Hand-over note after the customer visit: robotic lawn mower

The customer sells garden machines through DIY stores and wants a battery-driven robotic mower for private lawns. It works alone inside a boundary wire that the owner lays. Plan for 30,000 a year. It is a middle-priced product, and cost matters on every piece.

What it has to do:
- Cut 180 mm wide, at a height the owner sets by hand, from 25 to 50 mm or more.
- Cover a 600 m² lawn at least twice in two days, working 12 hours a day.
- Mow for an hour on a charge. The customer reckons with a mean draw of 50 W.
- Climb 35% slopes.
- Turn away from trees, furniture and low kerbs without damage.

Limits:
- It must fit the customer's garage roof: 550 mm long, 400 mm wide, 260 mm high.
- One person carries it, so 10 kg at most, with a proper hold for the hand.
- It stays outdoors from spring to autumn, in sun and rain: IP24.

Safety: EN 50636-2-107 applies. The blades must stand still within 2 s when someone presses stop, lifts the mower or tips it over.

The dock exists already and can't change:
- It charges a 25.2 V lithium-ion battery with 1.5 A, at up to 29.8 V.
- Its two sprung contacts are 10 mm wide, 49 mm apart and 105 mm above the ground, and stand 40 mm proud of its face.
- The mower may arrive up to 8 mm to one side.

Service: the owner changes the blades. A dealer changes the battery without opening the electronics. Both use ordinary tools.

## Design

**What the lawn asks**

At the 10 kg limit on a 35% slope, with rolling resistance at 0.15 of the load, the push is 98 N × (0.33 + 0.14) = 46 N. A bump at 0.4 m/s brings ½ × 10 × 0.4² = 0.8 J. For carrying I allow twice the weight, about 200 N.

**1. Two driven wheels behind, two casters in front**

The mower must turn on the spot at the wire.
- A steered front wheel needs a third drive.
- Four driven wheels need two more gearmotors and scrub the turf in every turn.

Two rear wheels at different speeds steer with nothing added. The tail ends 130 mm behind the axle, so it hardly swings. The casters trail by 14 mm and pass the blade shield by about 7 mm.

**2. Wheel drives: the gearbox carries torque only**

The wheels are 200 mm over the lugs. Each needs 46 N / 2 × 0.1 m = 2.3 N m. A 32 mm planetary gearmotor gives 2.6 N m rated and 4.5 N m peak at 38 rpm, which is 0.4 m/s. The two lie in one line across the tub, 12 mm apart.

A wheel straight on the gearbox's 8 mm shaft would stand 42 mm out. With 98 N on it, the gearbox's own bearings would take 98 × 0.042 = 4.1 N m of bending, before any knock. So a 12 mm stainless axle runs in two 6901 bearings, 22 mm apart in a moulded housing. The outer one carries 98 × 33 / 22 = 147 N, against a static rating of more than 1 kN. A lip seal and an O-ring keep water out.

**3. Small free blades instead of a bar**

A rigid bar of 180 × 25 × 2 mm weighs 70 g and meets a stone with about 13 J at 3,500 rpm. Three razor blades of about 2.5 g swing on shouldered M4 screws, and each brings about 0.9 J. Each pulls outward with 0.0025 × 366² × 0.073 = 24 N, or 0.5 MPa in the insert's hole, against about 100 MPa for the filled nylon disc. A 50 W motor gives 50 / 366 = 0.14 N m and drives the disc directly.

The tips run on a 90 mm radius, about 90 mm inside the sides and 119 mm behind the nose. A comb with gaps of less than 20 mm guards the front, down to 25 mm above the ground; at the lowest setting the blades run 5 mm below that. The standard's probe must be tried there; if it reaches them, the cam loses that step.

**4. Cutting height: only the cutter moves**

An M8 screw would take 32 turns for 40 mm. A face cam does it in 300 degrees, with nine settings 5 mm apart. It is level for 6 degrees each side of a step, so knocks cannot turn it.

The motor sits in a cup on two 6 mm rods. The cam lifts 45 mm from the rods; with friction of 0.2, the sleeves must be longer than 2 × 0.2 × 45 = 18 mm to slide, and they are 50 mm. Weight lowers the cup: about 9 N, against about 4 N from the rubber bellows that seals it (both estimates).

**5. One sealed box, sensed through its wall**

Switches for bump, lift and stop would each need a sealed plunger. Magnets need no hole.
- **Bump and lift:** the shell stands on four rubber posts. It gives 8 mm to a bump from ahead, 5 mm from behind, and 3 mm sideways and upward. Two magnets move over three-axis sensors.
- **Wheels off the ground:** a caster drops 8 mm, and its magnet leaves a sensor.
- **Stop:** a bar 152 mm wide goes down 5 mm on two arms. Its two magnets must both read correctly, or the motors' supply opens without any processor, and a relay on the main board drops out and shorts the blade motor's windings.
- **Tipping:** an inertial sensor on the main board.

**6. A hold that cannot hide a lift**

The grip hangs under the shell's tail. It raises the shell by 3.5 mm, which the sensors see, before its shelf takes the tub by a ledge. It is the rear bumper too.

**7. Battery and dock**

Seven 18650 cells in series are 25.2 V nominal and 29.4 V full. Unless the charging diode drops the 0.4 V up to the dock's 29.8 V even at small currents, which isn't shown, the main board must end the charge. 25.2 × 2.85 Ah = 72 Wh, or 1.4 h at 50 W. The pack lies behind the wheel motors in a bay that opens downward and is closed off from the electronics.

Each contact plate behind the nose window is 28.4 mm wide. A 10 mm dock contact that arrives 8 mm off needs 26 mm.

**8. Materials and processes at 30,000 a year**

| Pieces | Choice | Why |
|---|---|---|
| Shell, skirt, stop bar, dial | ASA, moulded | sunlight |
| Lid | PC, moulded | knocks; the sun calls for a UV-stabilised grade |
| Tub, cover, grip, door, housings, cup, disc | PA6-GF30, moulded | stiffness; bosses and seats come free |
| Wheel and tyre | PP-GF30 with TPE moulded over it | they bond, no gluing |
| Posts, bellows | EPDM, pressed | weather |
| Blades | 420 stainless, stamped, hardened, ground | edge and rust |
| Contacts | phosphor bronze, stamped, nickelled | conductivity, corrosion |

A thermoformed shell would save mould cost, but needs trimming and glued-in bosses for posts, magnets and skirt. Moulded walls are mostly 2.5 to 4 mm, with about 1 degree of draft.

**Bought parts**

Gearmotors, blade motor, battery pack, bearings, shaft seals, cords and O-rings, guide rods, plain bushes, ball studs, magnets, hinge pins, display, main switch, brake relay, connectors and screws.

**Leads**
- The front board's lead is clipped along the left wall of the tub, the charging leads along the right.
- The blade motor's leads have a loop for the 40 mm of travel.
- The display harness and switch leads lie in folds over 320 mm long, so the cover can stand beside the tub while plugged in.

**Assembly**
1. Press rods and bushes into the tub; fit the casters and both drive units.
2. Fit bellows and cam, then lower the cup with its motor onto the rods.
3. Fit the charging receiver, front board and main board; clip the leads.
4. Lay the seal, plug in the finished cover and close it with twelve screws.
5. Screw on the posts; fit battery and door.
6. Fit wheels, shield, hub, disc and blades.
7. Fit dial, stop bar and lid. Snap on the shell and screw the grip under it.

**Service**

Blades: one hexagon-socket screw each, set with thread locker. Battery: six screws underneath and a plug. Electronics: take off the grip, pull off the shell, unscrew the dial, open the cover.

**Check against the brief**

| Target | Verdict |
|---|---|
| 180 mm cut | met: 2 × 90 mm |
| Height 25 to 50 mm | met: 20 to 60 mm |
| 600 m² twice in two days | by area, yes: 0.4 × 0.18 × 3,600 = 259 m² in a one-hour run; with about 2 h of charging after each, eight runs fit into the two days and make 3.5 times the lawn. Overlap to be tested |
| One hour at 50 W | met with a new pack: 1.4 h. The 50 W is to be tested |
| 35% slope | torque met: 2.3 of 2.6 N m. Grip on wet grass to be tested; if the wheels slip, the tyres need deeper lugs. Holding with the power off counts as missed until it is tested |
| Obstacles and kerbs | to be tested |
| 550 × 400 × 260 mm | met: 490 × 362 × 230 mm |
| 10 kg, with a hold | mass met by estimate: 8.5 kg. The hold is to be tested with the nose hanging down, when the shell and its fences carry most of the weight |
| IP24, EN 50636-2-107 | to be tested |
| Blades still in 2 s | about 0.9 s estimated, by the electronic brake or by the relay alone; both to be tested. Lifting and tipping act only through the processor; unless its failure is shown to be safe, a watchdog must open the motors' supply and drop the relay, as the stop bar does |
| Dock | position met: plates 49 mm apart, open from 94 to 128 mm above the ground, 28 mm behind the nose; full-charge voltage open |
| Blade and battery service | met |
| 30,000 a year | met by moulding and stamping |
| Cost | not costed |

**Trade-offs, and what is still open**
- If the electronic blade brake fails, a resistor alone would brake the disc in an estimated 1.8 to 2.6 s, which can exceed 2 s. So a relay shorts the blade motor's windings when it drops out, at some extra cost. It makes the same short as the electronic brake, about 0.02 s later, so the disc still stops in about 0.9 s; that time and the current in the relay's contacts are to be tested. If it is more than 8 A contacts can make, a stronger relay is needed. The resistor stays, because it also slows the wheels.
- At full speed the mower does not stop within the shell's 8 mm. Buttressed fences on the cover take the rest; their strength is still to be worked out, with thicker walls if it falls short.
- The wheels have no brake, and the resistor only slows the mower on a slope; gear friction must hold it, against 98 × 0.33 / 2 × 0.1 = 1.6 N m at each wheel, which is to be tested with the power off before release. Until then, holding on a slope counts as missed. If it rolls, wheel motors with a detent torque of at least 1.6 / 169 (the gear's ratio) = 0.0095 N m must replace the present ones, which the model still has; two brakes would not fit into the 12 mm between them.
- At the end of the float, the casters swing past the comb with only about 1.5 mm to spare. The stems' play and the moulding tolerances must be added up; if they take it all, the comb's roots must be cut back.

design.py (build123d, millimetres) builds the pieces and their assembly, and ends with product, the parts list, where each made piece names the folder of its shop programs. Its other words: bodies: what moves as one, the first standing still; joins: how the copies of a body hold; joints: a tree, each at 0 in the pose drawn; holds_by: the pair that keeps a setting, or hand, or load; lifted: off the floor for this move; stops: copies that meet at the end of a range; followers: pushed along until they touch; rolls: how it runs on the floor; springs: their two ends; cables: drawn only; order: each copy with the way it comes from, and how far; show: about six seconds of the product at work; along: threaded on before the wire is fixed; pushed: stays until it is moved on; slings: cloth or cord fast to two bodies; limbs: a latch, tab or flap that bends as part of its piece; yearly: how many are made in a year; spec: the ratings, loads, sizes and flows of such a product; drives: what moves each axis. Part 1 of 3:

FILE: design.py
"""Robotic lawn mower, 180 mm cut. The nose points to -y; the origin lies on the floor under the rear axle."""
import functools
import math

from build123d import *


DRAFT, RIB_DRAFT = 1.0, 0.6  # degrees
PRESS, PIN_PRESS, END_PLAY, LEAD_IN = 0.1, 0.06, 0.2, 0.5  # interference in a moulded seat, and on a steel rod or sleeve; room under a shaft's clip; chamfer at a seat's mouth
SIDES = (1, -1)  # left, right

# ---- Shell
WALL, SHELL_FOOT = 3.5, 57
# Left half of the plan at the lower edge: nose, cheek, side, step in the arch, tail.
PLAN = [(0, -359), (69, -358), (89, -346), (121, -325), (147, -301), (167, -275), (177, -255), (181, -232), (178, -22), (171, -3), (170, 140), (0, 140)]
PLAN_RUNS = [1, 6, -7, 8, 9, 10]  # the point at which each curve ends; a minus marks a blend
# Left half of the flanks, nose to tail: edge of the ledge, foot of the cheek, top of the cheek, shoulder.
FLANK = [
    ((0, -359, 73), (0, -354, 84), (0, -353, 133), (0, -352, 148)),
    ((69, -358, 73), (59, -353, 84), (52, -352, 133), (46, -351, 148)),
    ((93, -343, 72), (84, -338, 84), (78, -337, 136), (72, -334, 152)),
    ((120, -326, 71), (109, -318, 83), (104, -318, 139), (96, -315, 156)),
    ((145, -303, 71), (134, -294, 83), (128, -295, 142), (118, -292, 160)),
    ((166, -276, 70), (152, -269, 83), (147, -269, 144), (135, -268, 163)),
    ((180, -246, 70), (163, -240, 83), (158, -240, 146), (144, -243, 165)),
    ((181, -226, 70), (163, -230, 83), (157, -229, 148), (143, -226, 168)),
    ((178, -198, 67), (153, -203, 80), (147, -202, 159), (136, -199, 181)),
    ((170, -162, 62), (145, -165, 77), (136, -165, 171), (127, -164, 194)),
    ((158, -115, 62), (139, -118, 77), (127, -118, 180), (119, -118, 205)),
    ((146, -68, 64), (131, -70, 78), (121, -70, 187), (114, -70, 214)),
    ((134, -20, 68), (122, -22, 80), (114, -22, 189), (109, -22, 219)),
    ((124, 35, 70), (112, 33, 80), (102, 33, 186), (96, 33, 220)),
    ((116, 118, 70), (104, 114, 80), (93, 96, 180), (88, 80, 220)),
    ((98, 137, 70), (92, 127, 80), (82, 110, 180), (78, 92, 220)),  # tail
    ((0, 145, 70), (0, 134, 80), (0, 115, 180), (0, 96, 220)),  # tail
]
FLANK_RUNS = [1, 6, -7, 14, -15]
# Left half of the roof at y, as (x, z): crown, edge of the hood, foot of its bevel, shoulder, run-out.
ROOF = [
    (-375, (0, 118), (40, 116), (42, 115), (129, 103), (215, 73)),
    (-335, (0, 152), (55, 149), (60, 147), (137, 130), (215, 89)),
    (-285, (0, 181), (69, 177), (77, 173), (146, 150), (215, 105)),
    (-225, (0, 202), (79, 199), (88, 194), (152, 167), (215, 121)),
    (-155, (0, 216), (86, 214), (95, 209), (155, 183), (215, 138)),
    (-80, (0, 226), (89, 224), (98, 218), (156, 195), (215, 154)),
    (0, (0, 229), (90, 227), (99, 221), (157, 200), (215, 163)),
    (80, (0, 221), (91, 220), (100, 214), (158, 194), (215, 160)),
    (155, (0, 204), (94, 203), (103, 197), (159, 176), (215, 140)),
]
ROOF_RUNS = [1, 2, 4, 5]
# The left wheel arch at x, as (y, z): sill, front slope, crease, top, rear.
ARCH = [
    (195, [(-262, 58), (-228, 61), (-195, 63), (-160, 63), (-128, 66), (-114, 81), (-108, 110), (-97, 142), (-68, 187), (-45, 195), (-18, 202), (20, 200), (60, 179), (86, 152), (102, 122), (108, 95)]),
    (140, [(-262, 84), (-228, 87), (-195, 86), (-168, 87), (-146, 95), (-135, 110), (-125, 137), (-109, 161), (-86, 187), (-56, 206), (-23, 216), (21, 216), (71, 193), (97, 163), (113, 128), (118, 95)]),
    (75, [(-262, 112), (-228, 114), (-200, 112), (-180, 114), (-165, 124), (-154, 140), (-141, 158), (-124, 173), (-104, 186), (-66, 208), (-27, 219), (22, 219), (73, 195), (98, 166), (113, 130), (118, 95)]),
]
ARCH_CREASE = 8
# Blends of the outer face: radius, and a point on each crease of the left half.
BLENDS = [
    (8, [(113, -311, 140)]),  # top of the cheek
    (3, [(107, -304, 153), (124, -135, 198)]),  # shoulder
    (8, [(84, -172, 211)]),  # edge of the hood
    (2, [(0, -353, 139)]),  # brow
    (2, [(132, -316, 72)]),  # ledge
    (2, [(170, 70, 190), (176, -48, 200), (172, -12, 210)]),  # rim of the arch
    (2, [(179, -115, 100)]),  # front of the arch
    (4, [(120, -308, 83), (158, -218, 82), (134, -138, 105), (117, -65, 205)]),  # foot of the cheek, and root of the arch
    (4, [(0, -354, 84)]),  # foot of the nose
    (2, [(0, -359, 73)]),  # ledge of the nose
    (3, [(0, 97, 219), (90, 66, 222)]),  # tail
]
# Edge of the wheel opening, (y, z).
OPENING_FRONT = [(-89, SHELL_FOOT), (-33, 172), (-26, 178), (-14, 181)]
OPENING_REAR = [OPENING_FRONT[-1], (18, 179), (46, 164), (66, 140)]
OPENING_END = [OPENING_REAR[-1], (76, 133), (112, 128), (115, 149), (190, 149)]  # the tail ends on the grip
TAIL_NOTCH, TAIL_NOTCH_Y, GRIP_SEAT = (90, 135), (96, 130), 3  # half widths at top and foot; it cuts across the tail's wall, so that the edge is blunt, and seats the grip
WINDOW_Y, WINDOW_FOOT, WINDOW_TOP, WINDOW_CROWN, WINDOW_WIDTHS, WINDOW_CORNER = -353, 94, 128, 131, (98, 86), 3
# Left half of the opening for lid and stop bar, and the lower edge of its collar, (y, z).
HATCH = [(0, -202), (74, -200), (80, -125), (84, -30), (85, 30), (83, 87), (0, 91)]
HATCH_CORNER, HATCH_Z, COLLAR_WALL = 8, 225, 2.2
COLLAR_FOOT = [(-212, 189), (-130, 204), (-50, 212), (20, 215), (110, 207)]
HOOD_RIBS, HOOD_RIB_FOOT = ((-30, 0, 30), (-250, -285, -320)), [(-365, 122), (-335, 141), (-285, 170), (-225, 189), (-190, 197)]  # under the hood at x and at y

# ---- Grip under the shell's tail, which is also the rear bumper
GRIP_WIDTH, GRIP_Y, GRIP_Z, GRIP_WALL, GRIP_CORNER = 104, (104.5, 130.5), (108, OPENING_END[-1][1] + GRIP_SEAT), 3.5, 10
GRIP_SCREWS, SHELF_WIDTH, SHELF_Y = [(31.5, 109), (43, 109)], 46, 110
LEDGE_WIDTH, LEDGE_Y, LEDGE_GAP = 39, 121, 3.5  # the grip lifts the shell by LEDGE_GAP, which the sensors see; then its shelf takes the tub by this ledge

# ---- Skirt with comb
SKIRT_TOP, SKIRT_FOOT, SKIRT_WALL, TONGUE_TOP, TONGUE_WALL = 55, 32, 3, 61, 2
SKIRT_EDGE = [(-375, 47), (-267, 38), (-265, SKIRT_FOOT), (-81.5, SKIRT_FOOT)]  # lower edge, (y, z)
SKIRT_END = [(-90, SKIRT_TOP), (-81, 49)]
TOOTH_TIP, TOOTH_STEP, TOOTH_THICK = 25, 32, 3.2
# Teeth of the left half: x, and y of the front edge, of the tip's rear and of the root's rear.
TEETH = [(11, -358, -351, -343), (32, -358, -351, -343), (53, -357, -351, -343), (74, -355, -348, -341), (95, -342, -336, -328), (117, -327, -315, -308), (137, -309, -293, -286), (153, -291, -272, -266)]
SKIRT_SCREWS, SKIRT_HOLES, SKIRT_TAB = [(84, -338), (158, -270), (170, -228), (168, -150)], (19, 14, 14, 14), 3.5

# ---- Lid and stop bar
LID_FOOT, LID_WALL = 201, 3
LID_PLAN = [(0, -176), (67, -176), (72, -125), (75, -65), (77, 0), (77, 39), (0, 39)]
LID_ROOF = [(-185, 205), (-125, 216), (-65, 223), (-10, 226), (50, 224)]  # (y, z) at the lid's sides
LID_CROWN, LID_HALF, LID_BLEND = 2.5, 80, 2
LID_NOSE = [(-175, LID_FOOT), (-167, 210)]
# The raised panel: y, half width at its foot, height.
PANEL = [(-153, 57, 3.8), (-100, 61, 3.2), (-50, 63, 2.2), (-10, 64, 1.1), (22, 64, -0.8)]
PANEL_BEVEL, NOTCH_WIDTHS, NOTCH_DEPTH, NOTCH_LIP = 6, (52, 64), 8, 1.2
LID_TONGUE = (132, -185)  # width, and y of its front edge; it is the open lid's stop
LID_HINGE, LID_EAR_X, LID_EAR, LID_OPEN = (-163.5, 198), 64, (3.5, 11, 4.8), 107  # an ear is so thick and wide, and reaches so far past the pin
LID_MAGNETS = [(-45, 26), (45, 26)]  # catch and sensor
STOP_HALF, STOP_Y, STOP_WALL, STOP_CORNERS = 76, (41, 76), 2.5, (4, 8)
STOP_ROOF, STOP_CROWN, STOP_BLEND = [(36, 225), (58, 224), (81, 220)], 5, 1.6
# The bar hangs on two arms under the lid, so that its whole face goes down, by 5 at the magnets
STOP_HINGE, STOP_PIN, STOP_ANGLE, STOP_FOOT, STOP_SLOT = (-25, 208), (58, 209.5), 3.2, 203.5, 3.8
ARM_X, ARM_THICK, ARM_TOP = 68, 3, [(-30, 211), (-28, 212.5), (42, 218.5)]
STOP_SPRINGS, STOP_SEAT, SPRING_PEG, STOP_MAGNETS, STOP_MAGNET_Z = [(-22, 62), (22, 62)], 213, (6.2, 3), [(42, 63), (-42, 63)], 202
LUG_THICK, LUG_R, LUG_GAP, CATCH_GAP, HINGE_RING = 4.4, 5.5, 0.8, 0.5, (3, 2)  # an O-ring on each of the lid's pins is squeezed by a fifth, and brakes it
PIN_D, PIN_HOLE, PIN_LENGTH = 3, 3.3, 10  # ISO 8741: the grooved half, 3.2 over its ridges, passes the running hole and grips in the lug
SMALL_MAGNET, LARGE_MAGNET, GLUE_GAP = (6, 3), (10, 4), 0.2

# ---- Drive wheels; sizes along the axle count from the wheel's inner face
AXLE_Z, WHEEL_X, WHEEL_WIDTH = 100, 130, 30
WHEEL_R, TREAD_R, RIM_R, WHEEL_WALL = 100, 95.5, 89.5, 4
WHEEL_FACE = [(79, WHEEL_WIDTH), (59, 35), (30, 36.5)]  # (radius, height) along a spoke
SPOKES, LUGS, LUG_ROOT, LUG_TIP = 5, 24, 10, 5
POCKET_FLOOR, POCKET_TOP = 22, 38
# Half of the mouth of a pocket between two spokes, as (radius, degrees), and how far each wall leans in by the floor.
POCKET, POCKET_LEAN = [(26, 33), (60, 31), (83, 21), (83.5, 7)], [9, 8, 6, 6]
RIB, RIB_SLOPE = [(12, 15, 39), (77, 0.6, 27)], 0.5  # the pointed rib in it: (radius, half width, height) at root and tip
CAP_R, CAP_FACE_R, CAP_EDGE, CAP_TOP, CAP_WALL = 28, 21, 38, 45, 1.6
HOOK_R, HOOK_Z, HOOK_WIDTH, HOOK_THICK, CAP_BEAD = 25.8, 32, 9, 2.6, 0.5  # five stiff hooks on the wheel catch a bead in the cap's springy rim
PRY_SLOT = (6, 39.5)  # width and top of a slot for a screwdriver
HUB_FOOT, HEX = 18, 12

# ---- Wheel drives, with sizes along the axle as x
PAD_X, PORT_D, PAD_D, DRIVE_SCREWS = 111, 52, 59.5, (64, 40)
FLANGE, FLANGE_SIZE, SPIGOT_X, BARREL_END = 4, (76, 64), 103, 145.5
GEAR_D, GEAR_LENGTH, MOTOR_D, MOTOR_LENGTH, GEAR_FLANGE, GEAR_PCD, GEAR_TANG = 32, 40, 36, 57, (50, 3), 43, 4
AXLE_D, AXLE_START, AXLE_COLLAR, AXLE_END, AXLE_THREAD, AXLE_SLOT = 11.98, 106, 15, 172, 8, 8
AXLE_HEX_X, HEX_BLANK, AXLE_RELIEF, CIRCLIP_GROOVE = (WHEEL_X + HUB_FOOT, WHEEL_X + WHEEL_WIDTH), 14, (6.2, 2.5), (11.5, 1.1)  # groove for DIN 471, 12
AXLE_BEARING, AXLE_BEARINGS_X, AXLE_SEAL, AXLE_SEAL_X = (12, 24, 6), (109, 131), (15, 26, 7), 138  # 6901

# ---- Tub and cover
CHASSIS_WALL, RIM_Z, FLOOR_Z, BAY_Z, BAY_Y, CHASSIS_CORNER, CHASSIS_BLEND = 4, 139, 88, 62, -40, 14, 5.5
CHASSIS = [(58, -314), (102, -272), (102, 80), (84, 98)]  # left half at the rim
RIM_OUT, RIM_DEPTH, GROOVE, CORD_D = 6.3, 7, (0.2, 3.8, 4.5), 3
RIM_SCREWS = [(48, -323.3), (111.3, -250), (111.3, -140), (111.3, -54), (111.3, 50), (63, 107.3)]
POSTS, POST_D, POST_FOOT, POST_HEIGHT, POST_THROAT, BALL_Z, BALL_D = [(118, -190), (118, 68)], 14, 17, 32, 8.2, 24, 10
STUD_SEAT, STUD_NECK, STUD_HOLES, POST_LEAN, POST_PLAY = 176, 4, (12.6, 18), (-15, 23), 0.35
SLEEVE, SLEEVE_FLANGE = (4.2, 7, 4), (12, 1)  # the steel sleeve in each post's foot and under each of the cutter motor's screws
POST_ROOT, POST_NECK = SLEEVE[2] + SLEEVE_FLANGE[1], 8  # the top of the sleeve, and of the thick foot round it; a post bends above them
FLOAT, FLOAT_BACK, FLOAT_SIDE, FLOAT_UP = 8, 5, 3, 3  # how far the shell gives to a bump from ahead, from behind, from the side, and to a lifting hand
SENSORS, SENSOR_BOSS, MAGNET_Z = [(93, 25)], 13, 172
BUFFER_AT, BUFFER, BUFFER_WALL, FENCE = (55, -221), (16, 24), 2, (4, 10)  # a box under the hood meets a fence on the cover, so thick and high, where the float ends
GUARD_Y = -250
FLOOR_RIBS, WALL_RIBS, ROOF_RIBS = (-266, -205, -95), (-230, -165, -130, -70), (-160, -110, -60, -10, 52)  # at y
COVER_ROOF = [(-325, 145), (-245, 169), (62, 169), (110, 146)]
COVER_Z, DECK_Z, APRON_Z, CONSOLE_LEAN = 169, 196, 174, 14
CONSOLE = [(68, -171), (79, -40), (79, 90)]
BATTERY, BATTERY_X, BATTERY_Y, BAY_SIZE, BAY_TOP = (136, 39, 39), 14, 56, (170, 39.6), 104.5  # the pack lies to the left, and leaves 31 for the fingers at its plug
DOOR_SIZE, DOOR_SCREWS = (186, 72), [(x, y) for x in (-72, 0, 72) for y in (26, 86)]
CLIPS, CLIP_Z, CLIP_REACH = [(74, -185), (74, -110)], 104, 11
BAY_ROOF, BAY_SOCKET_AT, BAY_SOCKET, BAY_SOCKET_Z, BAY_SOCKET_PITCH = 3, (-75, 56), (5.6, 14), (-14, 9), 4.2

# ---- Casters; above the foot of the wheel
CASTER, TRAIL, CASTER_R, CASTER_WIDTH = (58, -286), 14, 31, 28
# Plain bush 8 x 10 x 7.5, two a stem
STEM_BORE = 8  # shaft diameter
STEM_OD = 10  # housing bore
STEM_L = 7.5  # length in all, flange included
STEM_FLANGE = 15  # flange diameter
STEM_T = 1  # flange thickness
STEM_CH = 0.8  # length of the lead-in outside
STEM_SEAT, TOWER_TOP, DROP = 84, 111, 8  # stem and fork count from the seat; a caster that leaves the ground falls by DROP
STEM_D, STEM_Z, STEM_COLLAR, STEM_GROOVE, STEM_CLIP = 7.7, (-16.5, 40), (11, FLOOR_Z - STEM_T - STEM_SEAT), (6, 0.75), TOWER_TOP + STEM_T + DROP - STEM_SEAT  # the stem falls freely in bushes that their moulded seats have closed; groove for DIN 6799, 6
STEM_RECESS = 0.8  # centres the magnet
FORK_Z, FORK_GAP, FORK_LEG, FORK_AXLE = -19, 30, 3.6, CASTER_R - STEM_SEAT
CASTER_PIN_D, FORK_HOLE, CASTER_BORE, CASTER_GRIP, PIN_GROOVE = 6, 6.2, 6.3, 36.8, (5, 0.75)  # groove for DIN 6799, 5

# ---- Cutter, with heights counted from the blades
CUTTER_Y, CUT_HEIGHT, LIFT, CUT_R = -150, 40, 20, 90
BLADE, BLADES, BLADE_HOLE, BLADE_HOLE_AT, BLADE_BEVEL = (35, 18, 0.6), 3, 6.7, 9, 20
PIVOT_R = CUT_R - BLADE[0] + BLADE_HOLE_AT
DISC_R, DISC_Z, DISC_CENTRE_Z, DISC_WALL = 73, 1, 5, 3
HUB_D, HUB_BOSS, HUB_PILOT, HUB_FLANGE, HUB_TOP, HUB_CHAMFER, HUB_PCD, KEY, KEYWAY = 36, 18, 14, 6, 19, 0.3, 27, (2, 10), (2.05, 1)
BLADE_CORNER, BLADE_SCREW, BLADE_SOCKET, BLADE_RELIEF = 1, (4, 0.7, 8), (3, 2.2), (3.1, 1.1)  # M4; hexagon and its depth
INSERT, INSERT_FLANGE = (5.6, 8), (8, 1)  # the hole and length of an M4 melt-in insert, whose knurl is 6.3 across; its flange lies on top of the disc
SHIELD_R, SHIELD_WALL, SHIELD_EDGE, SHIELD_FLOOR, SHIELD_PCD = 95, 2.5, 5, (17.5, 20.5), 46  # the rim stays above the blades
CUP_Z, MOTOR_Z, CUP_WALL, CUP_R, CUP_TOP, CUP_SPIGOT, CUP_BOSS = 25, 29, 3, 33, 103, (27.8, 21), (7.4, 19.5)
SPINDLE_D, SPINDLE_NECK, SPINDLE_SEAL, SPINDLE_SEAL_Z = 8, 10, (10, 18, 5), 21.5
CUTTER_MOTOR, CUTTER_PILOT, CUTTER_PCD, CUTTER_OUTLET = (57, 55), (25, 2), 38, (9, 10, 11)
ROD_X, ROD_Y, ROD_D, ROD_Z, ROD_LENGTH = 56, 10, 6, 86.5, 105  # the rods stand behind the spindle, toward the cam
SLEEVE_Z, SLEEVE_BORE, TRAVEL = (74, 124), 6.3, LIFT + 0.5  # greased sleeves; the dial's stops act before theirs
WELL_R, WELL_TOP, RING_PCD, BOOT_FLANGE, BOOT_WALL, BOOT_R, BOOT_LIP, FOLDS, FOLD_BEND = 44.5, 110, 106, 2, 0.8, (35.2, 43.5), 27.5, 5, 0.5  # the boot, of 50 Shore A, resists with 4 N at full stroke; the cutter weighs 9 N
DIAL_Y, CAM_Z, CAM_R, CAM_WALL, CAM_LEAD, CAM_NECK, CAM_FLATS, CAM_TOP, CAM_PLAY = -75, 104, 20, 3, 48, 11, 8.5, 203, 0.6
FINGER_Z, FINGER_R, CAM_LAND, CAM_PIN = 98, 2, 6, 34  # the ramp is level for so many degrees each side of a step, so no knock turns it
DIAL_R, DIAL_Z, DIAL_HEIGHT, DIAL_WALL, DIAL_TURN, STEPS = 28, 197, 9, 3.8, 150, 9
DETENT_R, DETENT_BALL, DETENT_NOTCH, DETENT_SEAT, DETENT_MOUTH = 25, 5, 5, 181, DECK_Z + 0.5
STOP_SPRING, DETENT_SPRING = (0.6, 8, STOP_SEAT - DECK_Z), (0.6, 4.8, 13.3)  # wire, outside, fitted length

# ---- Charging receiver
RECEIVER_Y, RECEIVER_Z, RECEIVER_HALF, RECEIVER_WALL, RECEIVER_BACK = -330, (78, 131), 42, 2.5, -315
STRIPS, STRIP_WIDTH, STRIP_PITCH, CONTACT_X, CONTACT_Z, CONTACT_THICK = 4, 5.6, 7.6, 24.5, (84, 117, 129), 0.6
CONTACT_SCREW_Z, RECEIVER_PEG_Z, RECEIVER_SCREW_Z, GROMMET_Z, CONTACT_HOOK, CONTACT_BEND = 123, 97, 122, 100, 5, 1.8
CONTACT_SLEEVE, CONTACT_HOLE = (3.2, 5, RECEIVER_WALL), 5.2  # the screw clamps contact, sleeve and terminal metal on metal, and the wall lies between them unloaded

# ---- Boards and controls
PCB, PCB_CORNER, PCB_HOLE = 1.6, 3, 3.2
MAIN_AT, MAIN_SIZE, MAIN_HOLES = (0, 7, 122), (140, 114), [(x, y) for x in (-62, 0, 62) for y in (-52, 52)]
DISPLAY_AT, DISPLAY_SIZE, DISPLAY_HOLES = (0, 16, 185), (116, 110), [(x, y) for x in (-52, 52) for y in (-49, 50)] + [(-52, -8), (52, -8), (-14, 5), (14, 5)]
LOOP_AT, LOOP_SIZE, LOOP_HOLES = (0, -266, 128), (140, 50), [(x, y) for x in (-40, 40) for y in (-20, 20)]
HALL_Z, HALL_SIZE, HALL_HOLES, HALL_SENSOR = 158, (36, 22), [(-13, 1), (13, 1)], (0, 7.5)
LCD_Y, LCD_SIZE, LCD_VIEW, PANE_SIZE = -20, (72, 26, 5), (64, 18), (74, 27, 1)
PANE_CORNER, PAD_SIZE, PAD_CORNER = 3, (100, 20, 5), 3
KEYS, KEY_PITCH, KEY_Y, KEY_SIZE, KEY_BEAD, SWITCH_HEIGHT = 6, 14, 8, (10, 8), 0.8, 5
SWITCH_AT, RAIN_PINS, M3_SEAL = (-44, -118), [(-7, 80), (7, 80)], (3.2, 7, 0.5)  # nylon washers seal the screws that pass a wall
VENT_AT, VENT_HOLE, VENT_SIZE = (-32, 35), 5, (10, 0.4)  # over the beeper; the chassis breathes through it too
SERIES = {"XH": (2.5, 4.9, 5.8, 10, 3), "VH": (3.96, 3.9, 8.5, 16.5, 10)}  # JST: pitch, length over the pins, depth, height with plug, amperes
SOCKETS = XH2, XH4, XH5, XH6, XH8, XH10, VH2, VH3, VH4 = [*(("XH", ways) for ways in (2, 4, 5, 6, 8, 10)), *(("VH", ways) for ways in (2, 3, 4))]
# Sockets: kind, and place on their board.
MAIN_SOCKETS = {"battery": (VH3, -46, 50), "switch": (VH2, -22, 50), "charger": (XH2, -51, -51), "cutter": (VH4, -17, -51), "cutter sensors": (XH5, -36, -51), "loop": (XH6, 47, -51), "display": (XH10, 32, 51),
                "left wheel": (XH8, 63, -18), "right wheel": (XH8, -63, -18)}
DISPLAY_SOCKETS = {"main": (XH10, 28, 38), "left sensor": (XH4, 48, -22), "right sensor": (XH4, -48, -22), "rain": (XH2, -30, 38)}
LOOP_SOCKET, HALL_SOCKET = (XH6, 22, 18), (XH4, 0, -5)
BRAKE_RELAY, RELAY_AT = (29, 12.7, 15.7), (-17, -34)  # on the main board, behind the cutter's socket


# ---------------------------------------------------------------- modelling aids
def lean(height, degrees=DRAFT):
    return height * math.tan(math.radians(degrees))


def polar(radius, degrees):
    return radius * math.cos(math.radians(degrees)), radius * math.sin(math.radians(degrees))


def swung(point, hinge, degrees):
    """Where a point (y, z) comes to when it turns about a hinge along x."""
    return tuple(Vector(hinge) + (Vector(point) - Vector(hinge)).rotate(Axis.Z, degrees))[:2]


def paired(places):
    """Each place on the left, and its twin on the right."""
    return [(side * x, y) for x, y in places for side in SIDES]


def peg(d, root, tip, draft=RIB_DRAFT):
    """A boss or a core pin on the z axis: d across at z = root, and narrowing to z = tip."""
    plane, r, high = Plane((0, 0, root), z_dir=(0, 0, math.copysign(1, tip - root))), d / 2, abs(tip - root)
    return Solid.make_cone(r, r - lean(high, draft), high, plane) if draft else Solid.make_cylinder(r, high, plane)


def bore(d, z0, z1):
    return peg(d, z0, z1, 0)


def pilot(d, mouth, end):
    """A cored hole for a screw that cuts its own thread: d across at half its depth."""
    return peg(d + lean(abs(end - mouth), RIB_DRAFT), mouth, end)


def funnel(d, mouth, way, wide=LEAD_IN):
    """The lead-in of a hole that runs from its mouth up (1) or down (-1)."""
    return peg(d + 2 * wide, mouth, mouth + way * 2.2 * wide, 30)


def magnet_seat(size, mouth):
    return peg(size[0] + GLUE_GAP, mouth, mouth + size[1])


def section(*points):
    """Half of a turned section, from (radius, z)."""
    return Face(Wire.make_polygon([(r, 0, z) for r, z in points]))


def grown(points, by):
    """An anticlockwise polygon with its sides moved outward, all by as much or each by its own amount."""
    points, by = [Vector(p) for p in points], by if isinstance(by, list) else [by] * len(points)
    normals = [(b - a).normalized().cross(Vector(0, 0, 1)) for a, b in zip(points, points[1:] + points[:1])]
    corner = lambda m, n, a, b: (m + n) * ((a + b) / 2 / (1 + m.dot(n))) + ((m - n) * ((a - b) / 2 / (1 - m.dot(n))) if a != b else Vector())
    return [p + corner(normals[k - 1], normals[k], by[k - 1], by[k]) for k, p in enumerate(points)]


def contour(points, corner, z, by=0.0):
    face = Face(Wire.make_polygon(level(grown(points, by), z)))
    return (face.fillet_2d(corner + by, face.vertices()) if corner else face).outer_wire()


def facets(a, b):
    """The flat-faced solid between two polygons."""
    rings = [a, b, *([a[k - 1], a[k], b[k], b[k - 1]] for k in range(len(a)))]
    return Solid(Shell([Face(Wire.make_polygon(ring)) for ring in rings])).fix()


def slab(points, corner, root, tip, by=0.0, draft=DRAFT):
    """A round-cornered polygon, grown by so much at z = root and narrowing to z = tip."""
    plane = Plane((0, 0, root), z_dir=(0, 0, math.copysign(1, tip - root)))
    prism = Solid.extrude(Face(contour(points, corner, root, by)), (0, 0, tip - root))
    return prism.draft(prism.faces().sort_by(Axis.Z)[1:-1], plane, draft) if draft else prism


def oblong(width, depth, x=0.0, y=0.0):
    return [(x + a * width / 2, y + b * depth / 2) for a, b in ((1, -1), (1, 1), (-1, 1), (-1, -1))]


def whole(half):
    return [*half, *((-x, y) for x, y in half[::-1])]


def level(row, z):
    return [Vector(p.X, p.Y, z) for p in row]


def both(half):
    """The closed outline whose left half, from one point of the centre plane to another, is given."""
    half = [Vector(p) for p in half]
    return half + [Vector(-p.X, p.Y, p.Z) for p in half[-2:0:-1]]


def curve(points, like=None):
    """A line or a spline through points, paced as the points of like, so that lofted curves match point for point."""
    like, pace = like or points, [0]
    for a, b in zip(like, like[1:]):
        pace.append(pace[-1] + (Vector(b) - Vector(a)).length)
    return Edge.make_line(*points) if len(points) == 2 else Edge.make_spline([Vector(p) for p in points], parameters=[t / pace[-1] for t in pace])


def outline(points, runs, like=None):
    """A symmetric closed wire through points: one curve for each run, and a tangent blend where the run is negative."""
    count, ends = len(points), [abs(k) for k in runs]
    stops = [-ends[0], *ends, *(count - k for k in ends[::-1])]
    blends = [False, *(k < 0 for k in runs[1:]), False, *(k < 0 for k in runs[:0:-1])]
    edges = [curve(*([row[k % count] for k in range(a, b + 1)] for row in (points, like or points))) for a, b in zip(stops, stops[1:])]
    for k, blend in enumerate(blends):
        if blend:
            edges[k] = Edge.make_spline([edges[k] @ 0, edges[k] @ 1], [edges[k - 1] % 1, edges[(k + 1) % len(edges)] % 0])
    return Wire(edges)


def inset(rows, depth):
    """Moves a net of points, closed along each row, by depth against the normals of the meshes round each point."""
    count, moved = len(rows[0]), [[] for _ in rows]
    at = lambda i, k: rows[i][k % count]
    for i in range(len(rows)):
        for k in range(count):
            normals = [((at(i, k + b) - at(i, k)).cross(at(i + a, k) - at(i, k)) * a * b).normalized() for a in (-1, 1) for b in (-1, 1) if 0 <= i + a < len(rows)]
            shift = Vector()
            for _ in range(12 if depth else 0):
                shift += sum((n * (depth - n.dot(shift)) for n in normals), Vector()) / len(normals)
            moved[i].append(at(i, k) - shift)
    return moved


def plan_body(half, runs, levels):
    """A solid through a curved plan at each (z, inward) of levels."""
    points = both(half)
    return Solid.make_loft([outline(level(grown(points, -inward), z), runs, points) for z, inward in levels], ruled=True)


def side_lines(points, rise=0.0):
    points = [Vector(0, y, z + rise) for y, z in points]
    return [*map(Edge.make_line, points, points[1:])]


def side_curve(points, rise=0.0):
    return [curve([Vector(0, y, z + rise) for y, z in points])]


def between(edges, z, half_width=260):
    """All that lies between a side profile and the height z."""
    a, b = edges[0] @ 0, edges[-1] @ 1
    corners = [b, Vector(0, b.Y, z), Vector(0, a.Y, z), a]
    return Solid.extrude(Face(Wire([*edges, *map(Edge.make_line, corners, corners[1:])])).translate((-half_width, 0, 0)), (2 * half_width, 0, 0))


def across(side, x, y, z):
    """A plane whose z points out of the left or the right side."""
    return Plane((side * x, y, z), (0, side, 0), (side, 0, 0))


def forward(x, y, z):
    """A plane whose z points to the nose."""
    return Plane((x, y, z), (1, 0, 0), (0, -1, 0))


# ---------------------------------------------------------------- shell and skirt
def flank_body(wall):
    ledge, foot, cheek, shoulder = (both([column[k] for column in FLANK]) for k in range(4))
    ledge = [a + (a - b) * 0.7 for a, b in zip(ledge, foot)]
    shoulder = [a + (a - b) * 0.4 for a, b in zip(shoulder, cheek)]
    rows = inset([ledge, foot, cheek, shoulder], wall)
    return Solid.make_loft([outline(row, FLANK_RUNS, cheek) for row in (level(rows[0], 35 - wall), *rows, level(rows[-1], 260))], ruled=True)


def roof_body(wall):
    rows = [both([*((x, y, z) for x, z in row), (row[-1][0], y, 10), (0, y, 10)]) for y, *row in ROOF]
    moved = inset(rows, wall)
    for k in (0, -1):
        moved[k] = [Vector(p.X, ROOF[k][0], p.Z) for p in moved[k]]
    return Solid.make_loft([outline(row, ROOF_RUNS, rows[4]) for row in moved])


def arch_body(wall):
    rows = [[Vector(x, y, z) for y, z in (*row, (row[-1][0], 30 - 3 * wall), (row[0][0], 30 - 3 * wall))] for x, row in ARCH]
    wires = []
    for (x, _), row in zip(ARCH, inset(rows, wall)):
        row = [Vector(x, p.Y, p.Z) for p in row]
        runs = [slice(0, ARCH_CREASE + 1), slice(ARCH_CREASE, -2)]
        wires.append(Wire([*(curve(row[s], rows[1][s]) for s in runs), *(Edge.make_line(row[k - 1], row[k]) for k in (-2, -1, 0))]))
    return Solid.make_loft(wires)


def shell_body(wall=0.0):
    """The shell as a solid, or with a wall the room inside it."""
    arch = arch_body(wall)
    with BuildPart() as body:
        add(flank_body(wall))
        add(roof_body(wall), mode=Mode.INTERSECT)
        add([arch, arch.mirror(Plane.YZ)])
        add(plan_body(PLAN, PLAN_RUNS, [(z, wall + lean(z - SHELL_FOOT)) for z in (45 - wall, 245)]), mode=Mode.INTERSECT)
        for radius, creases in [] if wall else BLENDS:
            fillet([body.edges().sort_by_distance((side * x, y, z))[0] for x, y, z in creases for side in SIDES], radius)
    return body.part


def lower_edge(rise=0.0):
    """The shell's lower edge seen from the side, nose to tail."""
    return [*side_lines([(-420, SHELL_FOOT), *OPENING_FRONT], rise), *side_curve(OPENING_REAR, rise), *side_lines(OPENING_END, rise)]


def tail_notch():
    (top, foot), (front, rear), low, high = TAIL_NOTCH, TAIL_NOTCH_Y, OPENING_END[2][1], OPENING_END[-1][1]
    seat = GRIP_WIDTH / 2 + 0.2
    outline = whole([(foot, low), (top, high), (seat + 0.5, high), (seat, GRIP_Z[1])])
    return Solid.extrude(Face(Wire.make_polygon([(x, front, z) for x, z in outline])), (0, rear - front, 0))


def hatch_body(outward, draft):
    """The opening for the lid, grown outward; a positive draft widens it upward."""
    nose, front, *side, rear, tail = (Vector(p) for p in HATCH)
    near = lambda a, b: a + (b - a).normalized() * HATCH_CORNER
    half = [nose, near(front, nose), near(front, side[0]), *side, near(rear, side[-1]), near(rear, tail), tail]
    return plan_body(half, [1, -2, len(side) + 3, -len(side) - 4], [(z, -outward - lean(z - HATCH_Z, draft)) for z in (182, 240)])


def window_body():
    """It widens toward the nose, the way its slide leaves."""
    plane, (a, b) = forward(0, WINDOW_Y, 0), (width / 2 for width in WINDOW_WIDTHS)
    with BuildPart() as window:
        with BuildSketch(plane.offset(-10)) as sketch:
            with BuildLine():
                Polyline((-b, WINDOW_TOP), (-a, WINDOW_FOOT), (a, WINDOW_FOOT), (b, WINDOW_TOP))
                ThreePointArc((b, WINDOW_TOP), (0, WINDOW_CROWN), (-b, WINDOW_TOP))
            make_face()
            fillet(sketch.vertices(), WINDOW_CORNER)
        extrude(amount=50)
        draft(window.faces().sort_by(Axis.Y)[1:-1], plane, -2)
    return window.part


@functools.cache
def make_shell():
    tab_top = SKIRT_TOP + SKIRT_TAB
    with BuildPart() as ribs:
        add([slab(oblong(1.2, 140, x, -267), 0, 135, 215, draft=-0.5) for x in HOOD_RIBS[0]])
        add([slab(oblong(200, 1.2, 0, y), 0, 135, 215, draft=-0.5) for y in HOOD_RIBS[1]])
        add([slab(oblong(1.2, 88, side * BUFFER_AT[0], -241), 0, 135, 215, draft=-0.5) for side in SIDES])
        add(between(side_lines(HOOD_RIB_FOOT), 100), mode=Mode.SUBTRACT)
    with BuildPart() as sensors:
        with Locations(*paired(SENSORS)):
            add(peg(SENSOR_BOSS + 2 * lean(225 - MAGNET_Z, RIB_DRAFT), 225, MAGNET_Z))
            add([magnet_seat(LARGE_MAGNET, MAGNET_Z), peg(9.2, MAGNET_Z + 1, 228)], mode=Mode.SUBTRACT)
    with BuildPart() as inside:  # what hangs from the inner face
        add(hatch_body(COLLAR_WALL, DRAFT))
        add(between(side_curve(COLLAR_FOOT), 150), mode=Mode.SUBTRACT)
        add(ribs.part)
        with Locations(*paired(SKIRT_SCREWS)):
            add(peg(7.4, 83, tab_top))
        with Locations(*paired(POSTS)):
            add(peg(10.6, 200, STUD_SEAT))
        add(sensors.part)
        with Locations(*paired([BUFFER_AT])):
            add(slab(oblong(*BUFFER), 3, MAGNET_Z, 210, draft=-RIB_DRAFT))
            add(slab(oblong(*BUFFER), 3, MAGNET_Z, 212, -BUFFER_WALL, RIB_DRAFT), mode=Mode.SUBTRACT)
        with Locations(*paired(GRIP_SCREWS)):
            add([peg(7.4, 200, GRIP_Z[1]), slab(oblong(2.4, 8, 0, 6), 0, GRIP_Z[1], 185, draft=-RIB_DRAFT)])
        for places, depths, d, mouth in ((SKIRT_SCREWS, SKIRT_HOLES, 2.7, tab_top), (POSTS, STUD_HOLES, 3.9, STUD_SEAT), (GRIP_SCREWS, (26, 24), 2.7, GRIP_Z[1])):
            for place, depth in zip(places, depths):
                with Locations(*paired([place])):
                    add(pilot(d, mouth, mouth + depth), mode=Mode.SUBTRACT)
    with BuildPart() as shell:
        add(shell_body())
        add(shell_body(WALL) - inside.part, mode=Mode.SUBTRACT)
        add(between(lower_edge(), 0) - sensors.part, mode=Mode.SUBTRACT)
        add(tail_notch(), mode=Mode.SUBTRACT)
        add(hatch_body(0, DRAFT), mode=Mode.SUBTRACT)
        add(window_body(), mode=Mode.SUBTRACT)
    return shell.part


def shelf_room():
    """Over the grip's shelf, where the tub's ledge lies."""
    rear = GRIP_Y[1] - GRIP_WALL
    return slab(oblong(SHELF_WIDTH + 0.8, 40, 0, rear - 20), 1, GRIP_Z[1], RIM_Z - CHASSIS_WALL - LEDGE_GAP)


def make_grip():
    """A pocket for four fingers from below, open toward the tub."""
    w, (front, rear), (foot, top) = GRIP_WALL, GRIP_Y, GRIP_Z
    plan, shelf = oblong(GRIP_WIDTH, 100, 0, rear - 50), RIM_Z - CHASSIS_WALL - LEDGE_GAP - w
    with BuildPart() as grip:
        add(slab(plan, GRIP_CORNER, top, foot))
        add(slab(plan, GRIP_CORNER, foot, top - w, 0.3 - w, RIB_DRAFT), mode=Mode.SUBTRACT)
        add(slab(oblong(SHELF_WIDTH + 2 * w, 30, 0, rear - 16), 0, top, shelf))
        add(between(side_lines([(0, top), (front, top), (front + lean(w), top - w), (SHELF_Y - lean(top - w - shelf), top - w), (SHELF_Y, shelf), (SHELF_Y + 6, foot)]), foot - 1), mode=Mode.SUBTRACT)
        add(shelf_room(), mode=Mode.SUBTRACT)
        with Locations(*paired(GRIP_SCREWS)):
            add(peg(4, top, top - w), mode=Mode.SUBTRACT)
    return grip.part


def tooth(x, front, tip, root):
    """A fin of the comb; it thins toward its tip."""
    profile = [(front - 6, SKIRT_TOP), (front - 1, 44), (front, TOOTH_TIP + 1.5), (front + 1.5, TOOTH_TIP), (tip - 1.5, TOOTH_TIP), (tip, TOOTH_TIP + 1.5), (tip + 1, TOOTH_STEP), (root - 2, TOOTH_STEP), (root, TOOTH_STEP + 2), (root + 1, SKIRT_TOP)]
    half = lambda z: TOOTH_THICK / 2 - lean(44 - z, RIB_DRAFT)
    return facets(*([(x + side * half(z), y, z) for y, z in profile] for side in SIDES))


def make_skirt():
    band = lambda *levels: plan_body(PLAN, PLAN_RUNS, levels)
    tongue, shelf = WALL + 0.25, SKIRT_TOP - SKIRT_WALL
    with BuildPart() as comb:
        for x, front, tip, root in TEETH:
            for side in SIDES:
                add([tooth(side * x, front, tip, root), slab(oblong(7, 2.2, side * x, front + 5.5), 0, SKIRT_TOP, TOOTH_STEP + 1, draft=RIB_DRAFT)])
        add(band((20, 1), (60, 0.3)), mode=Mode.INTERSECT)
    with BuildPart() as flange:  # it joins the two front tabs over the teeth's roots, and carries a bump on the comb to their screws
        (x, rear), front = SKIRT_SCREWS[0], PLAN[0][1]
        add(slab(oblong(2 * x, rear - front, 0, (front + rear) / 2), 0, SKIRT_TOP, SKIRT_TOP + SKIRT_TAB))
        add(band((shelf, tongue + TONGUE_WALL / 2), (TONGUE_TOP, tongue + TONGUE_WALL / 2)), mode=Mode.INTERSECT)
    with BuildPart() as skirt:
        add(band((20, lean(SKIRT_TOP - 20)), (SKIRT_TOP, 0), (SKIRT_TOP + 0.5, tongue), (TONGUE_TOP, tongue + 0.15)))
        add(band((15, SKIRT_WALL - lean(shelf - 15, RIB_DRAFT)), (shelf, SKIRT_WALL), (shelf + 1, tongue + TONGUE_WALL), (SKIRT_TOP, tongue + TONGUE_WALL + 0.05), (TONGUE_TOP + 2, tongue + TONGUE_WALL - 0.1)), mode=Mode.SUBTRACT)
        end = [*SKIRT_EDGE, *SKIRT_END[::-1], (SKIRT_END[0][0] - 1, TONGUE_TOP + 1), (SKIRT_EDGE[0][0], TONGUE_TOP + 1)]
        extrude(Face(Wire.make_polygon([(0, y, z) for y, z in end])), 200, both=True, mode=Mode.INTERSECT)
        add([comb.part, flange.part])
        edge = outline(both(PLAN), PLAN_RUNS)
        for x, y in paired(SKIRT_SCREWS):
            reach = edge.closest_points(Vertex(x, y, 0))[0] - Vector(x, y)
            with Locations(Plane((x, y, 0), reach, (0, 0, 1))):
                add(slab(oblong(reach.length + 1, 10, reach.length / 2 - 4.5), 1, SKIRT_TOP, SKIRT_TOP + SKIRT_TAB))
                add(peg(4, SKIRT_TOP + SKIRT_TAB, SKIRT_TOP), mode=Mode.SUBTRACT)
    return skirt.part


# ---------------------------------------------------------------- lid and stop bar
def crowned(rows, half, crown, drop=0.0):
    """All that lies under a roof that passes through (y, z) at its sides and is crowned across."""
    wires = []
    for y, z in rows:
        a, b = Vector(half, y, z - drop), Vector(-half, y, z - drop)
        corners = [b, Vector(-half, y, 180), Vector(half, y, 180), a]
        wires.append(Wire([Edge.make_three_point_arc(a, (0, y, z + crown - drop), b), *map(Edge.make_line, corners, corners[1:])]))
    return Solid.make_loft(wires)


def lid_panel(drop):
    roof, wires = side_curve(LID_ROOF)[0], []
    for y, half, rise in PANEL:
        z = roof.intersect(Plane.XZ.offset(-y))[0].Z + rise + LID_CROWN - drop
        top = half - rise - 0.5 * drop
        edge = z - LID_CROWN * (top / LID_HALF) ** 2
        a, b = Vector(top, y, edge), Vector(-top, y, edge)
        foot = Vector(0, -PANEL_BEVEL * 8 / PANEL[0][2] if y == PANEL[0][0] else 0, -8)
        corners = [b, b + foot - Vector(8, 0, 0), a + foot + Vector(8, 0, 0), a]
        crown = Vector(0, y - foot.Y * (z - edge) / 8, z)
        wires.append(Wire([Edge.make_three_point_arc(a, crown, b), *map(Edge.make_line, corners, corners[1:])]))
    return Solid.make_loft(wires)


def lid_body(wall):
    (y0, z0), (y1, z1) = LID_NOSE
    back = wall * math.hypot(y1 - y0, z1 - z0) / (z1 - z0)
    plan = LID_PLAN[:-2] + [(x, y + 4 * wall) for x, y in LID_PLAN[-2:]]
    with BuildPart() as body:
        add(crowned(LID_ROOF, LID_HALF, LID_CROWN, wall))
        add(lid_panel(wall))
        add(plan_body([(x, y - 2 * wall * (k < 2)) for k, (x, y) in enumerate(plan)], [1, 5], [(LID_FOOT - wall, wall), (235, wall + lean(235 - LID_FOOT))]), mode=Mode.INTERSECT)
        add(between(side_lines([(2 * y0 - y1 + back, 2 * z0 - z1), (3 * y1 - 2 * y0 + back, 3 * z1 - 2 * z0)]), 240), mode=Mode.SUBTRACT)
        if wall in (0, LID_WALL):
            rim = [(0, y1 + wall, z1 + LID_CROWN - wall), *((side * (LID_PLAN[3][0] - wall), LID_ROOF[2][0], LID_ROOF[2][1] - wall) for side in SIDES)]
            fillet([body.edges().sort_by_distance(point)[0] for point in rim], LID_BLEND - wall / 3)
    return body.part


def notch_plan():
    (narrow, wide), rear = NOTCH_WIDTHS, LID_PLAN[-1][1]
    return whole([(narrow / 2, rear - NOTCH_DEPTH), (wide - narrow / 2, rear + NOTCH_DEPTH)])


def notch_relief(lip):
    """The wall thins to a lip round the notch, for a fingertip to hook under."""
    with BuildPart() as relief:
        add(Solid.make_loft([contour(notch_plan(), 4, z, by - lip) for z, by in ((222, 9), (227, 4))]))
        add(crowned(LID_ROOF, LID_HALF, LID_CROWN, lip), mode=Mode.INTERSECT)
    return relief.part


def make_lid():
    (hinge_y, hinge_z), (thick, wide, reach), (tongue, tip) = LID_HINGE, LID_EAR, LID_TONGUE
    with BuildPart() as bosses:
        with Locations(*LID_MAGNETS):
            add(peg(10, 228, DECK_Z + 2))
            add([magnet_seat(SMALL_MAGNET, DECK_Z + 2), peg(5.2, DECK_Z + 3, 230)], mode=Mode.SUBTRACT)
    with BuildPart() as lid:
        add([lid_body(0), slab(oblong(tongue, 20, 0, tip + 10), 3, LID_FOOT, LID_FOOT + LID_WALL)])
        add(lid_body(LID_WALL), mode=Mode.SUBTRACT)
        add(bosses.part & crowned(LID_ROOF, LID_HALF, LID_CROWN, LID_WALL / 2))
        for x, y in paired([(LID_EAR_X + thick / 2, hinge_y)]):
            add([slab(oblong(thick, wide, x, y), 0.5, LID_FOOT, hinge_z - reach), slab(oblong(thick, wide, x, y), 0.5, LID_FOOT, 220, draft=-DRAFT) & lid_body(LID_WALL / 2)])
        with Locations(*(across(side, LID_EAR_X, hinge_y, hinge_z) for side in SIDES)):
            add(bore(PIN_HOLE, -1, 5), mode=Mode.SUBTRACT)
        add([slab(notch_plan(), 4, 232, 220), notch_relief(NOTCH_LIP)], mode=Mode.SUBTRACT)  # for a finger
    return lid.part


def stop_body(wall):
    """The bar as a solid, or with a wall the room inside it."""
    (front, rear), foot = STOP_Y, STOP_FOOT - wall
    with BuildPart() as body:
        add(slab(oblong(2 * STOP_HALF, 100, 0, front + 50), STOP_CORNERS[0], foot, 232, -wall))
        add(slab(oblong(2 * STOP_HALF, 100, 0, rear - 50), STOP_CORNERS[1], foot, 232, -wall), mode=Mode.INTERSECT)
        add(crowned(STOP_ROOF, LID_HALF, STOP_CROWN, wall), mode=Mode.INTERSECT)
        fillet(body.faces().sort_by(Axis.Z)[-1].edges(), STOP_BLEND / 2 if wall else STOP_BLEND)
    return body.part


def stop_slot(side, start, end):
    """The pin lies in its lower end at rest; the upper end stays clear when the bar is down."""
    rest, down = Vector(STOP_PIN), Vector(swung(STOP_PIN, STOP_HINGE, STOP_ANGLE + 0.5))
    way = (down - rest).normalized()
    with BuildPart() as slot:
        with BuildSketch(Plane.YZ.offset(side * start)):
            with Locations((rest + down) / 2):
                SlotOverall((down - rest).length + PIN_D, STOP_SLOT, rotation=math.degrees(math.atan2(way.Y, way.X)))
        extrude(amount=side * (end - start))
    return slot.part


def make_stop_bar():
    (nose, _), *_, (root, _) = ARM_TOP
    with BuildPart() as bosses:
        with Locations(*STOP_SPRINGS):
            add(peg(9.5, 230, STOP_SEAT))
            add(peg(SPRING_PEG[0], STOP_SEAT, STOP_SEAT - SPRING_PEG[1]))
            add(peg(3.6, STOP_SEAT - SPRING_PEG[1], 232), mode=Mode.SUBTRACT)
        with Locations(*STOP_MAGNETS):
            add(peg(SENSOR_BOSS + 0.6, 230, STOP_MAGNET_Z))
            add([magnet_seat(LARGE_MAGNET, STOP_MAGNET_Z), peg(9.2, STOP_MAGNET_Z + 1, 232)], mode=Mode.SUBTRACT)
    with BuildPart() as arms:
        with Locations(*paired([(ARM_X + ARM_THICK / 2, (nose + root) / 2)])):
            add(slab(oblong(ARM_THICK, root - nose), 0, STOP_FOOT, 222, draft=RIB_DRAFT))
        add(between(side_lines(ARM_TOP), 200), mode=Mode.INTERSECT)
    with BuildPart() as bar:
        add(stop_body(0))
        add(stop_body(STOP_WALL) - bosses.part, mode=Mode.SUBTRACT)
        add([arms.part, bosses.part & slab(oblong(200, 200), 0, STOP_FOOT + 1, DECK_Z, draft=0)])
        for side in SIDES:
            add([across(side, ARM_X, *STOP_HINGE) * bore(PIN_HOLE, -1, ARM_THICK + 1), stop_slot(side, STOP_HALF - STOP_WALL - 1, STOP_HALF + 1)], mode=Mode.SUBTRACT)
    return bar.part


# ---------------------------------------------------------------- drive wheels
def wheel_pocket(wall):
    """The room between two spokes, less the pointed rib that stands in it; with a wall, its copy on the inner face."""
    side, floor = 0.4 * wall, POCKET_FLOOR - wall
    mouth = grown([polar(r, -a) for r, a in POCKET] + [polar(r, a) for r, a in POCKET[::-1]], side)
    foot = grown(mouth, [-k for k in (*POCKET_LEAN, *POCKET_LEAN[-2::-1], 0)])
    (root, wide, high), (tip, narrow, low) = RIB
    ridge = [Vector(x, s * y, z - wall) for x, y, z, s in ((root, wide - side, high, -1), (tip - side, narrow, low, -1), (tip - side, narrow, low, 1), (root, wide - side, high, 1))]
    base = [p + Vector(RIB_SLOPE, math.copysign(RIB_SLOPE, p.Y), -1) * (p.Z - floor + 1) for p in ridge]
    with BuildPart() as pocket:
        add(facets(level(mouth, POCKET_TOP - wall), level(foot, floor)))
        add(facets(ridge, base), mode=Mode.SUBTRACT)
        add(peg(2 * (WHEEL_FACE[-1][0] + 0.8 - wall), floor - 1, POCKET_TOP + 1), mode=Mode.SUBTRACT)
    return pocket.part


def hook_window():
    """Under each hook, for the steel that forms its barb."""
    with BuildPart() as window:
        add(slab(oblong(4, HOOK_WIDTH + 0.4, HOOK_R), 0, WHEEL_WIDTH - WHEEL_WALL, HOOK_Z))
        add(peg(2 * HOOK_R, HOOK_Z, WHEEL_WIDTH - WHEEL_WALL), mode=Mode.SUBTRACT)
    return window.part

@functools.cache
def make_wheel():
    w, ring, recess, floor = WHEEL_WALL, WHEEL_FACE[-1], CAP_R + CAP_BEAD + 0.1, WHEEL_WIDTH
    with BuildPart() as room:
        revolve(section((0, -1), (RIM_R - w, -1), (RIM_R - w - lean(floor), floor - w), *((r, z - w) for r, z in WHEEL_FACE[:-1]), (recess + w - 0.3, ring[1] - w), (recess + w - 1, floor - w), (0, floor - w)), Axis.Z)
        with PolarLocations(0, SPOKES):
            add(wheel_pocket(w), mode=Mode.SUBTRACT)
        add(peg(20, floor, HUB_FOOT), mode=Mode.SUBTRACT)
        with PolarLocations(0, SPOKES, 180 / SPOKES):
            add(slab(oblong(82, 2.2, 49), 0, ring[1], HUB_FOOT + 2, draft=RIB_DRAFT), mode=Mode.SUBTRACT)  # a rib behind each spoke
    with BuildPart() as hook:
        revolve(section((HOOK_R - HOOK_THICK, floor), (HOOK_R, floor), (HOOK_R, HOOK_Z), (HOOK_R + CAP_BEAD, HOOK_Z), (HOOK_R + CAP_BEAD - 0.02, HOOK_Z + 0.6), (HOOK_R - 0.4, HOOK_Z + 2.5), (HOOK_R - HOOK_THICK + 0.2, HOOK_Z + 2.5)), Axis.Z)
        add(slab(oblong(10, HOOK_WIDTH, HOOK_R), 0, floor, CAP_EDGE), mode=Mode.INTERSECT)
    with BuildPart() as wheel:
        revolve(section((0, 0), (RIM_R, 0), (RIM_R - lean(floor, RIB_DRAFT), floor), *WHEEL_FACE, (ring[0] - 0.3, ring[1] + 1), (recess + 0.15, ring[1] + 1), (recess, floor), (0, floor)), Axis.Z)
        with PolarLocations(0, SPOKES):
            add(wheel_pocket(0), mode=Mode.SUBTRACT)
        add(room.part, mode=Mode.SUBTRACT)
        with PolarLocations(0, SPOKES):
            add(hook.part)
            add(hook_window(), mode=Mode.SUBTRACT)
        add(slab([polar((HEX + 0.1) / math.sqrt(3), a) for a in range(0, 360, 60)], 0, HUB_FOOT - 1, floor + 1, 0.12, RIB_DRAFT), mode=Mode.SUBTRACT)
    return wheel.part


def make_tyre():
    middle, fall = WHEEL_WIDTH / 2, lean(WHEEL_WIDTH / 2)
    lug = [(TREAD_R - 1, -LUG_ROOT / 2 - 0.5), (WHEEL_R, -LUG_TIP / 2), (WHEEL_R, LUG_TIP / 2), (TREAD_R - 1, LUG_ROOT / 2 + 0.5)]
    with BuildPart() as tyre:
        revolve(section((RIM_R, 0), (TREAD_R - fall, 0), (TREAD_R, middle), (TREAD_R - fall, WHEEL_WIDTH), (RIM_R - lean(WHEEL_WIDTH, RIB_DRAFT), WHEEL_WIDTH)), Axis.Z)
        with PolarLocations(0, LUGS, 180 / LUGS):
            add(slab(lug, 0, middle, WHEEL_WIDTH))
        with PolarLocations(0, LUGS):
            add(slab(lug, 0, middle, 0))
    return tyre.part


def pry_slot():
    return slab(oblong(7, PRY_SLOT[0], CAP_R - 2), 0, WHEEL_WIDTH, PRY_SLOT[1], draft=3)


def make_hub_cap():
    foot, inner, bead = WHEEL_WIDTH, CAP_R - CAP_WALL, HOOK_R + 0.05
    with BuildPart() as cap:
        revolve(section((0, CAP_TOP), (CAP_FACE_R, CAP_TOP), (CAP_R - 0.15, CAP_EDGE), (CAP_R, foot), (inner + 0.3, foot), (bead, HOOK_Z - 1.1), (bead, HOOK_Z - 0.05), (inner + 0.05, HOOK_Z - 0.05),
                        (inner - 0.05, CAP_EDGE - 0.7), (CAP_FACE_R - 0.7, CAP_TOP - CAP_WALL), (0, CAP_TOP - CAP_WALL)), Axis.Z)
        fillet(cap.edges().filter_by(GeomType.CIRCLE).filter_by(lambda edge: edge.arc_center.Z in (CAP_TOP, CAP_EDGE)), 2.5)
        add(pry_slot(), mode=Mode.SUBTRACT)
    return cap.part


# ---------------------------------------------------------------- wheel drives; their z is the product's x
def make_drive_housing():
    outside, (inner, outer) = AXLE_BEARING[1], AXLE_BEARINGS_X
    face, spigot = PAD_X + FLANGE, PORT_D - 0.5
    with BuildPart() as housing:
        add(slab(oblong(*FLANGE_SIZE), 7, PAD_X, face))
        add([peg(spigot, PAD_X, SPIGOT_X), peg(outside + 6, PAD_X, SPIGOT_X), peg(outside + 7, face, BARREL_END)])
        add(peg(spigot - 5, SPIGOT_X, PAD_X) - peg(outside + 6, PAD_X, SPIGOT_X), mode=Mode.SUBTRACT)
        with PolarLocations(GEAR_PCD / 2, 4):
            add([peg(6.2, PAD_X, SPIGOT_X), slab(oblong(10, 2, -2), 0, PAD_X, SPIGOT_X + 1, draft=RIB_DRAFT)])
            add(pilot(2.2, SPIGOT_X, PAD_X), mode=Mode.SUBTRACT)
        with PolarLocations(0, 4, 45):
            add(Solid.make_loft([contour(oblong(16, 2.6, 20), 0, face), contour(oblong(2, 2.2, 13.6), 0, outer + 3)], ruled=True))
        # each bearing grips on a land without draft; the seal's rubber case takes up the draft of its seat
        r, seal, wide = (outside - PRESS) / 2, (AXLE_SEAL[1] - 2 * PRESS) / 2, AXLE_BEARING[2]
        mouth, land = seal + lean(AXLE_SEAL[2], RIB_DRAFT), wide - 1
        revolve(section((0, SPIGOT_X), (r + 0.6, SPIGOT_X), (r + 0.12, SPIGOT_X + 0.6), (r + 0.05, inner), (r, inner + wide - land), (r, inner + wide), (r - 1.3, inner + wide), (r - 1.1, outer), (r, outer), (r, outer + land), (r + 0.6, AXLE_SEAL_X),
                        (seal, AXLE_SEAL_X), (mouth, BARREL_END - 0.5), (mouth + 0.5, BARREL_END), (0, BARREL_END)), Axis.Z, mode=Mode.SUBTRACT)
        revolve(section((PORT_D / 2 + 0.4, PAD_X), (PORT_D / 2 + 3.2, PAD_X), (PORT_D / 2 + 3.1, PAD_X + 1.5), (PORT_D / 2 + 0.5, PAD_X + 1.5)), Axis.Z, mode=Mode.SUBTRACT)  # for an O-ring 53 x 2
        with GridLocations(*DRIVE_SCREWS, 2, 2):
            add(peg(4.4, face, PAD_X), mode=Mode.SUBTRACT)
    return housing.part


def make_axle():
    r, collar, blank, thread, relief = AXLE_D / 2, AXLE_COLLAR / 2, HEX_BLANK / 2, AXLE_THREAD / 2, AXLE_RELIEF[0] / 2
    clip, seat, (hub, nut) = AXLE_BEARINGS_X[0] - END_PLAY, AXLE_BEARINGS_X[1] + AXLE_BEARING[2], AXLE_HEX_X
    with BuildPart() as axle:
        revolve(section((0, AXLE_START), (r - 0.5, AXLE_START), (r, AXLE_START + 0.5), (r, seat), (collar, seat), (collar, hub - 0.5), (blank, hub), (blank, nut - 0.5), (blank - 0.5, nut),
                        (relief, nut), (relief, nut + AXLE_RELIEF[1]), (thread, nut + AXLE_RELIEF[1]), (thread, AXLE_END - 1), (thread - 1, AXLE_END), (0, AXLE_END)), Axis.Z)
        with Locations((0, 0, clip)):
            add(make_ring(CIRCLIP_GROOVE[0], AXLE_COLLAR, -CIRCLIP_GROOVE[1]), mode=Mode.SUBTRACT)
        with BuildSketch(Plane.XY.offset(hub)):
            Circle(10)
            RegularPolygon(HEX / 2, 6, major_radius=False, mode=Mode.SUBTRACT)
        extrude(amount=nut - hub, mode=Mode.SUBTRACT)
        with Locations((0, 0, AXLE_START)):
            Box(20, GEAR_TANG + 0.1, 2 * AXLE_SLOT, mode=Mode.SUBTRACT)
    return axle.part


def make_gearbox():
    with BuildPart() as gearbox:
        add([bore(GEAR_D, SPIGOT_X - GEAR_LENGTH, SPIGOT_X), bore(GEAR_FLANGE[0], SPIGOT_X - GEAR_FLANGE[1], SPIGOT_X), bore(AXLE_BEARING[1] - 0.1, SPIGOT_X, SPIGOT_X + 2)])
        add(bore(8.1, SPIGOT_X - 14, SPIGOT_X + 2), mode=Mode.SUBTRACT)
        with PolarLocations(GEAR_PCD / 2, 4):
            add(bore(3.2, SPIGOT_X - 5, SPIGOT_X), mode=Mode.SUBTRACT)
    return gearbox.part


def make_wheel_motor():
    face = SPIGOT_X - GEAR_LENGTH
    with BuildPart() as motor:
        add(bore(MOTOR_D - 0.6, face - MOTOR_LENGTH + 7, face))
        add(bore(MOTOR_D, face - MOTOR_LENGTH, face - MOTOR_LENGTH + 7))  # cap over the Hall sensors
        fillet(motor.edges().sort_by(Axis.Z)[0], 2)
    return motor.part


def make_gearbox_shaft():
    with BuildPart() as shaft:
        add(bore(8, SPIGOT_X - 14, AXLE_START + AXLE_SLOT - 0.5))
        with Locations(*[(0, side * (GEAR_TANG / 2 + 3), AXLE_START + 9.5) for side in SIDES]):
            Box(10, 6, 20, mode=Mode.SUBTRACT)
    return shaft.part


# ---------------------------------------------------------------- tub
def board_holes(at, holes):
    return [(at[0] + x, at[1] + y) for x, y in holes]
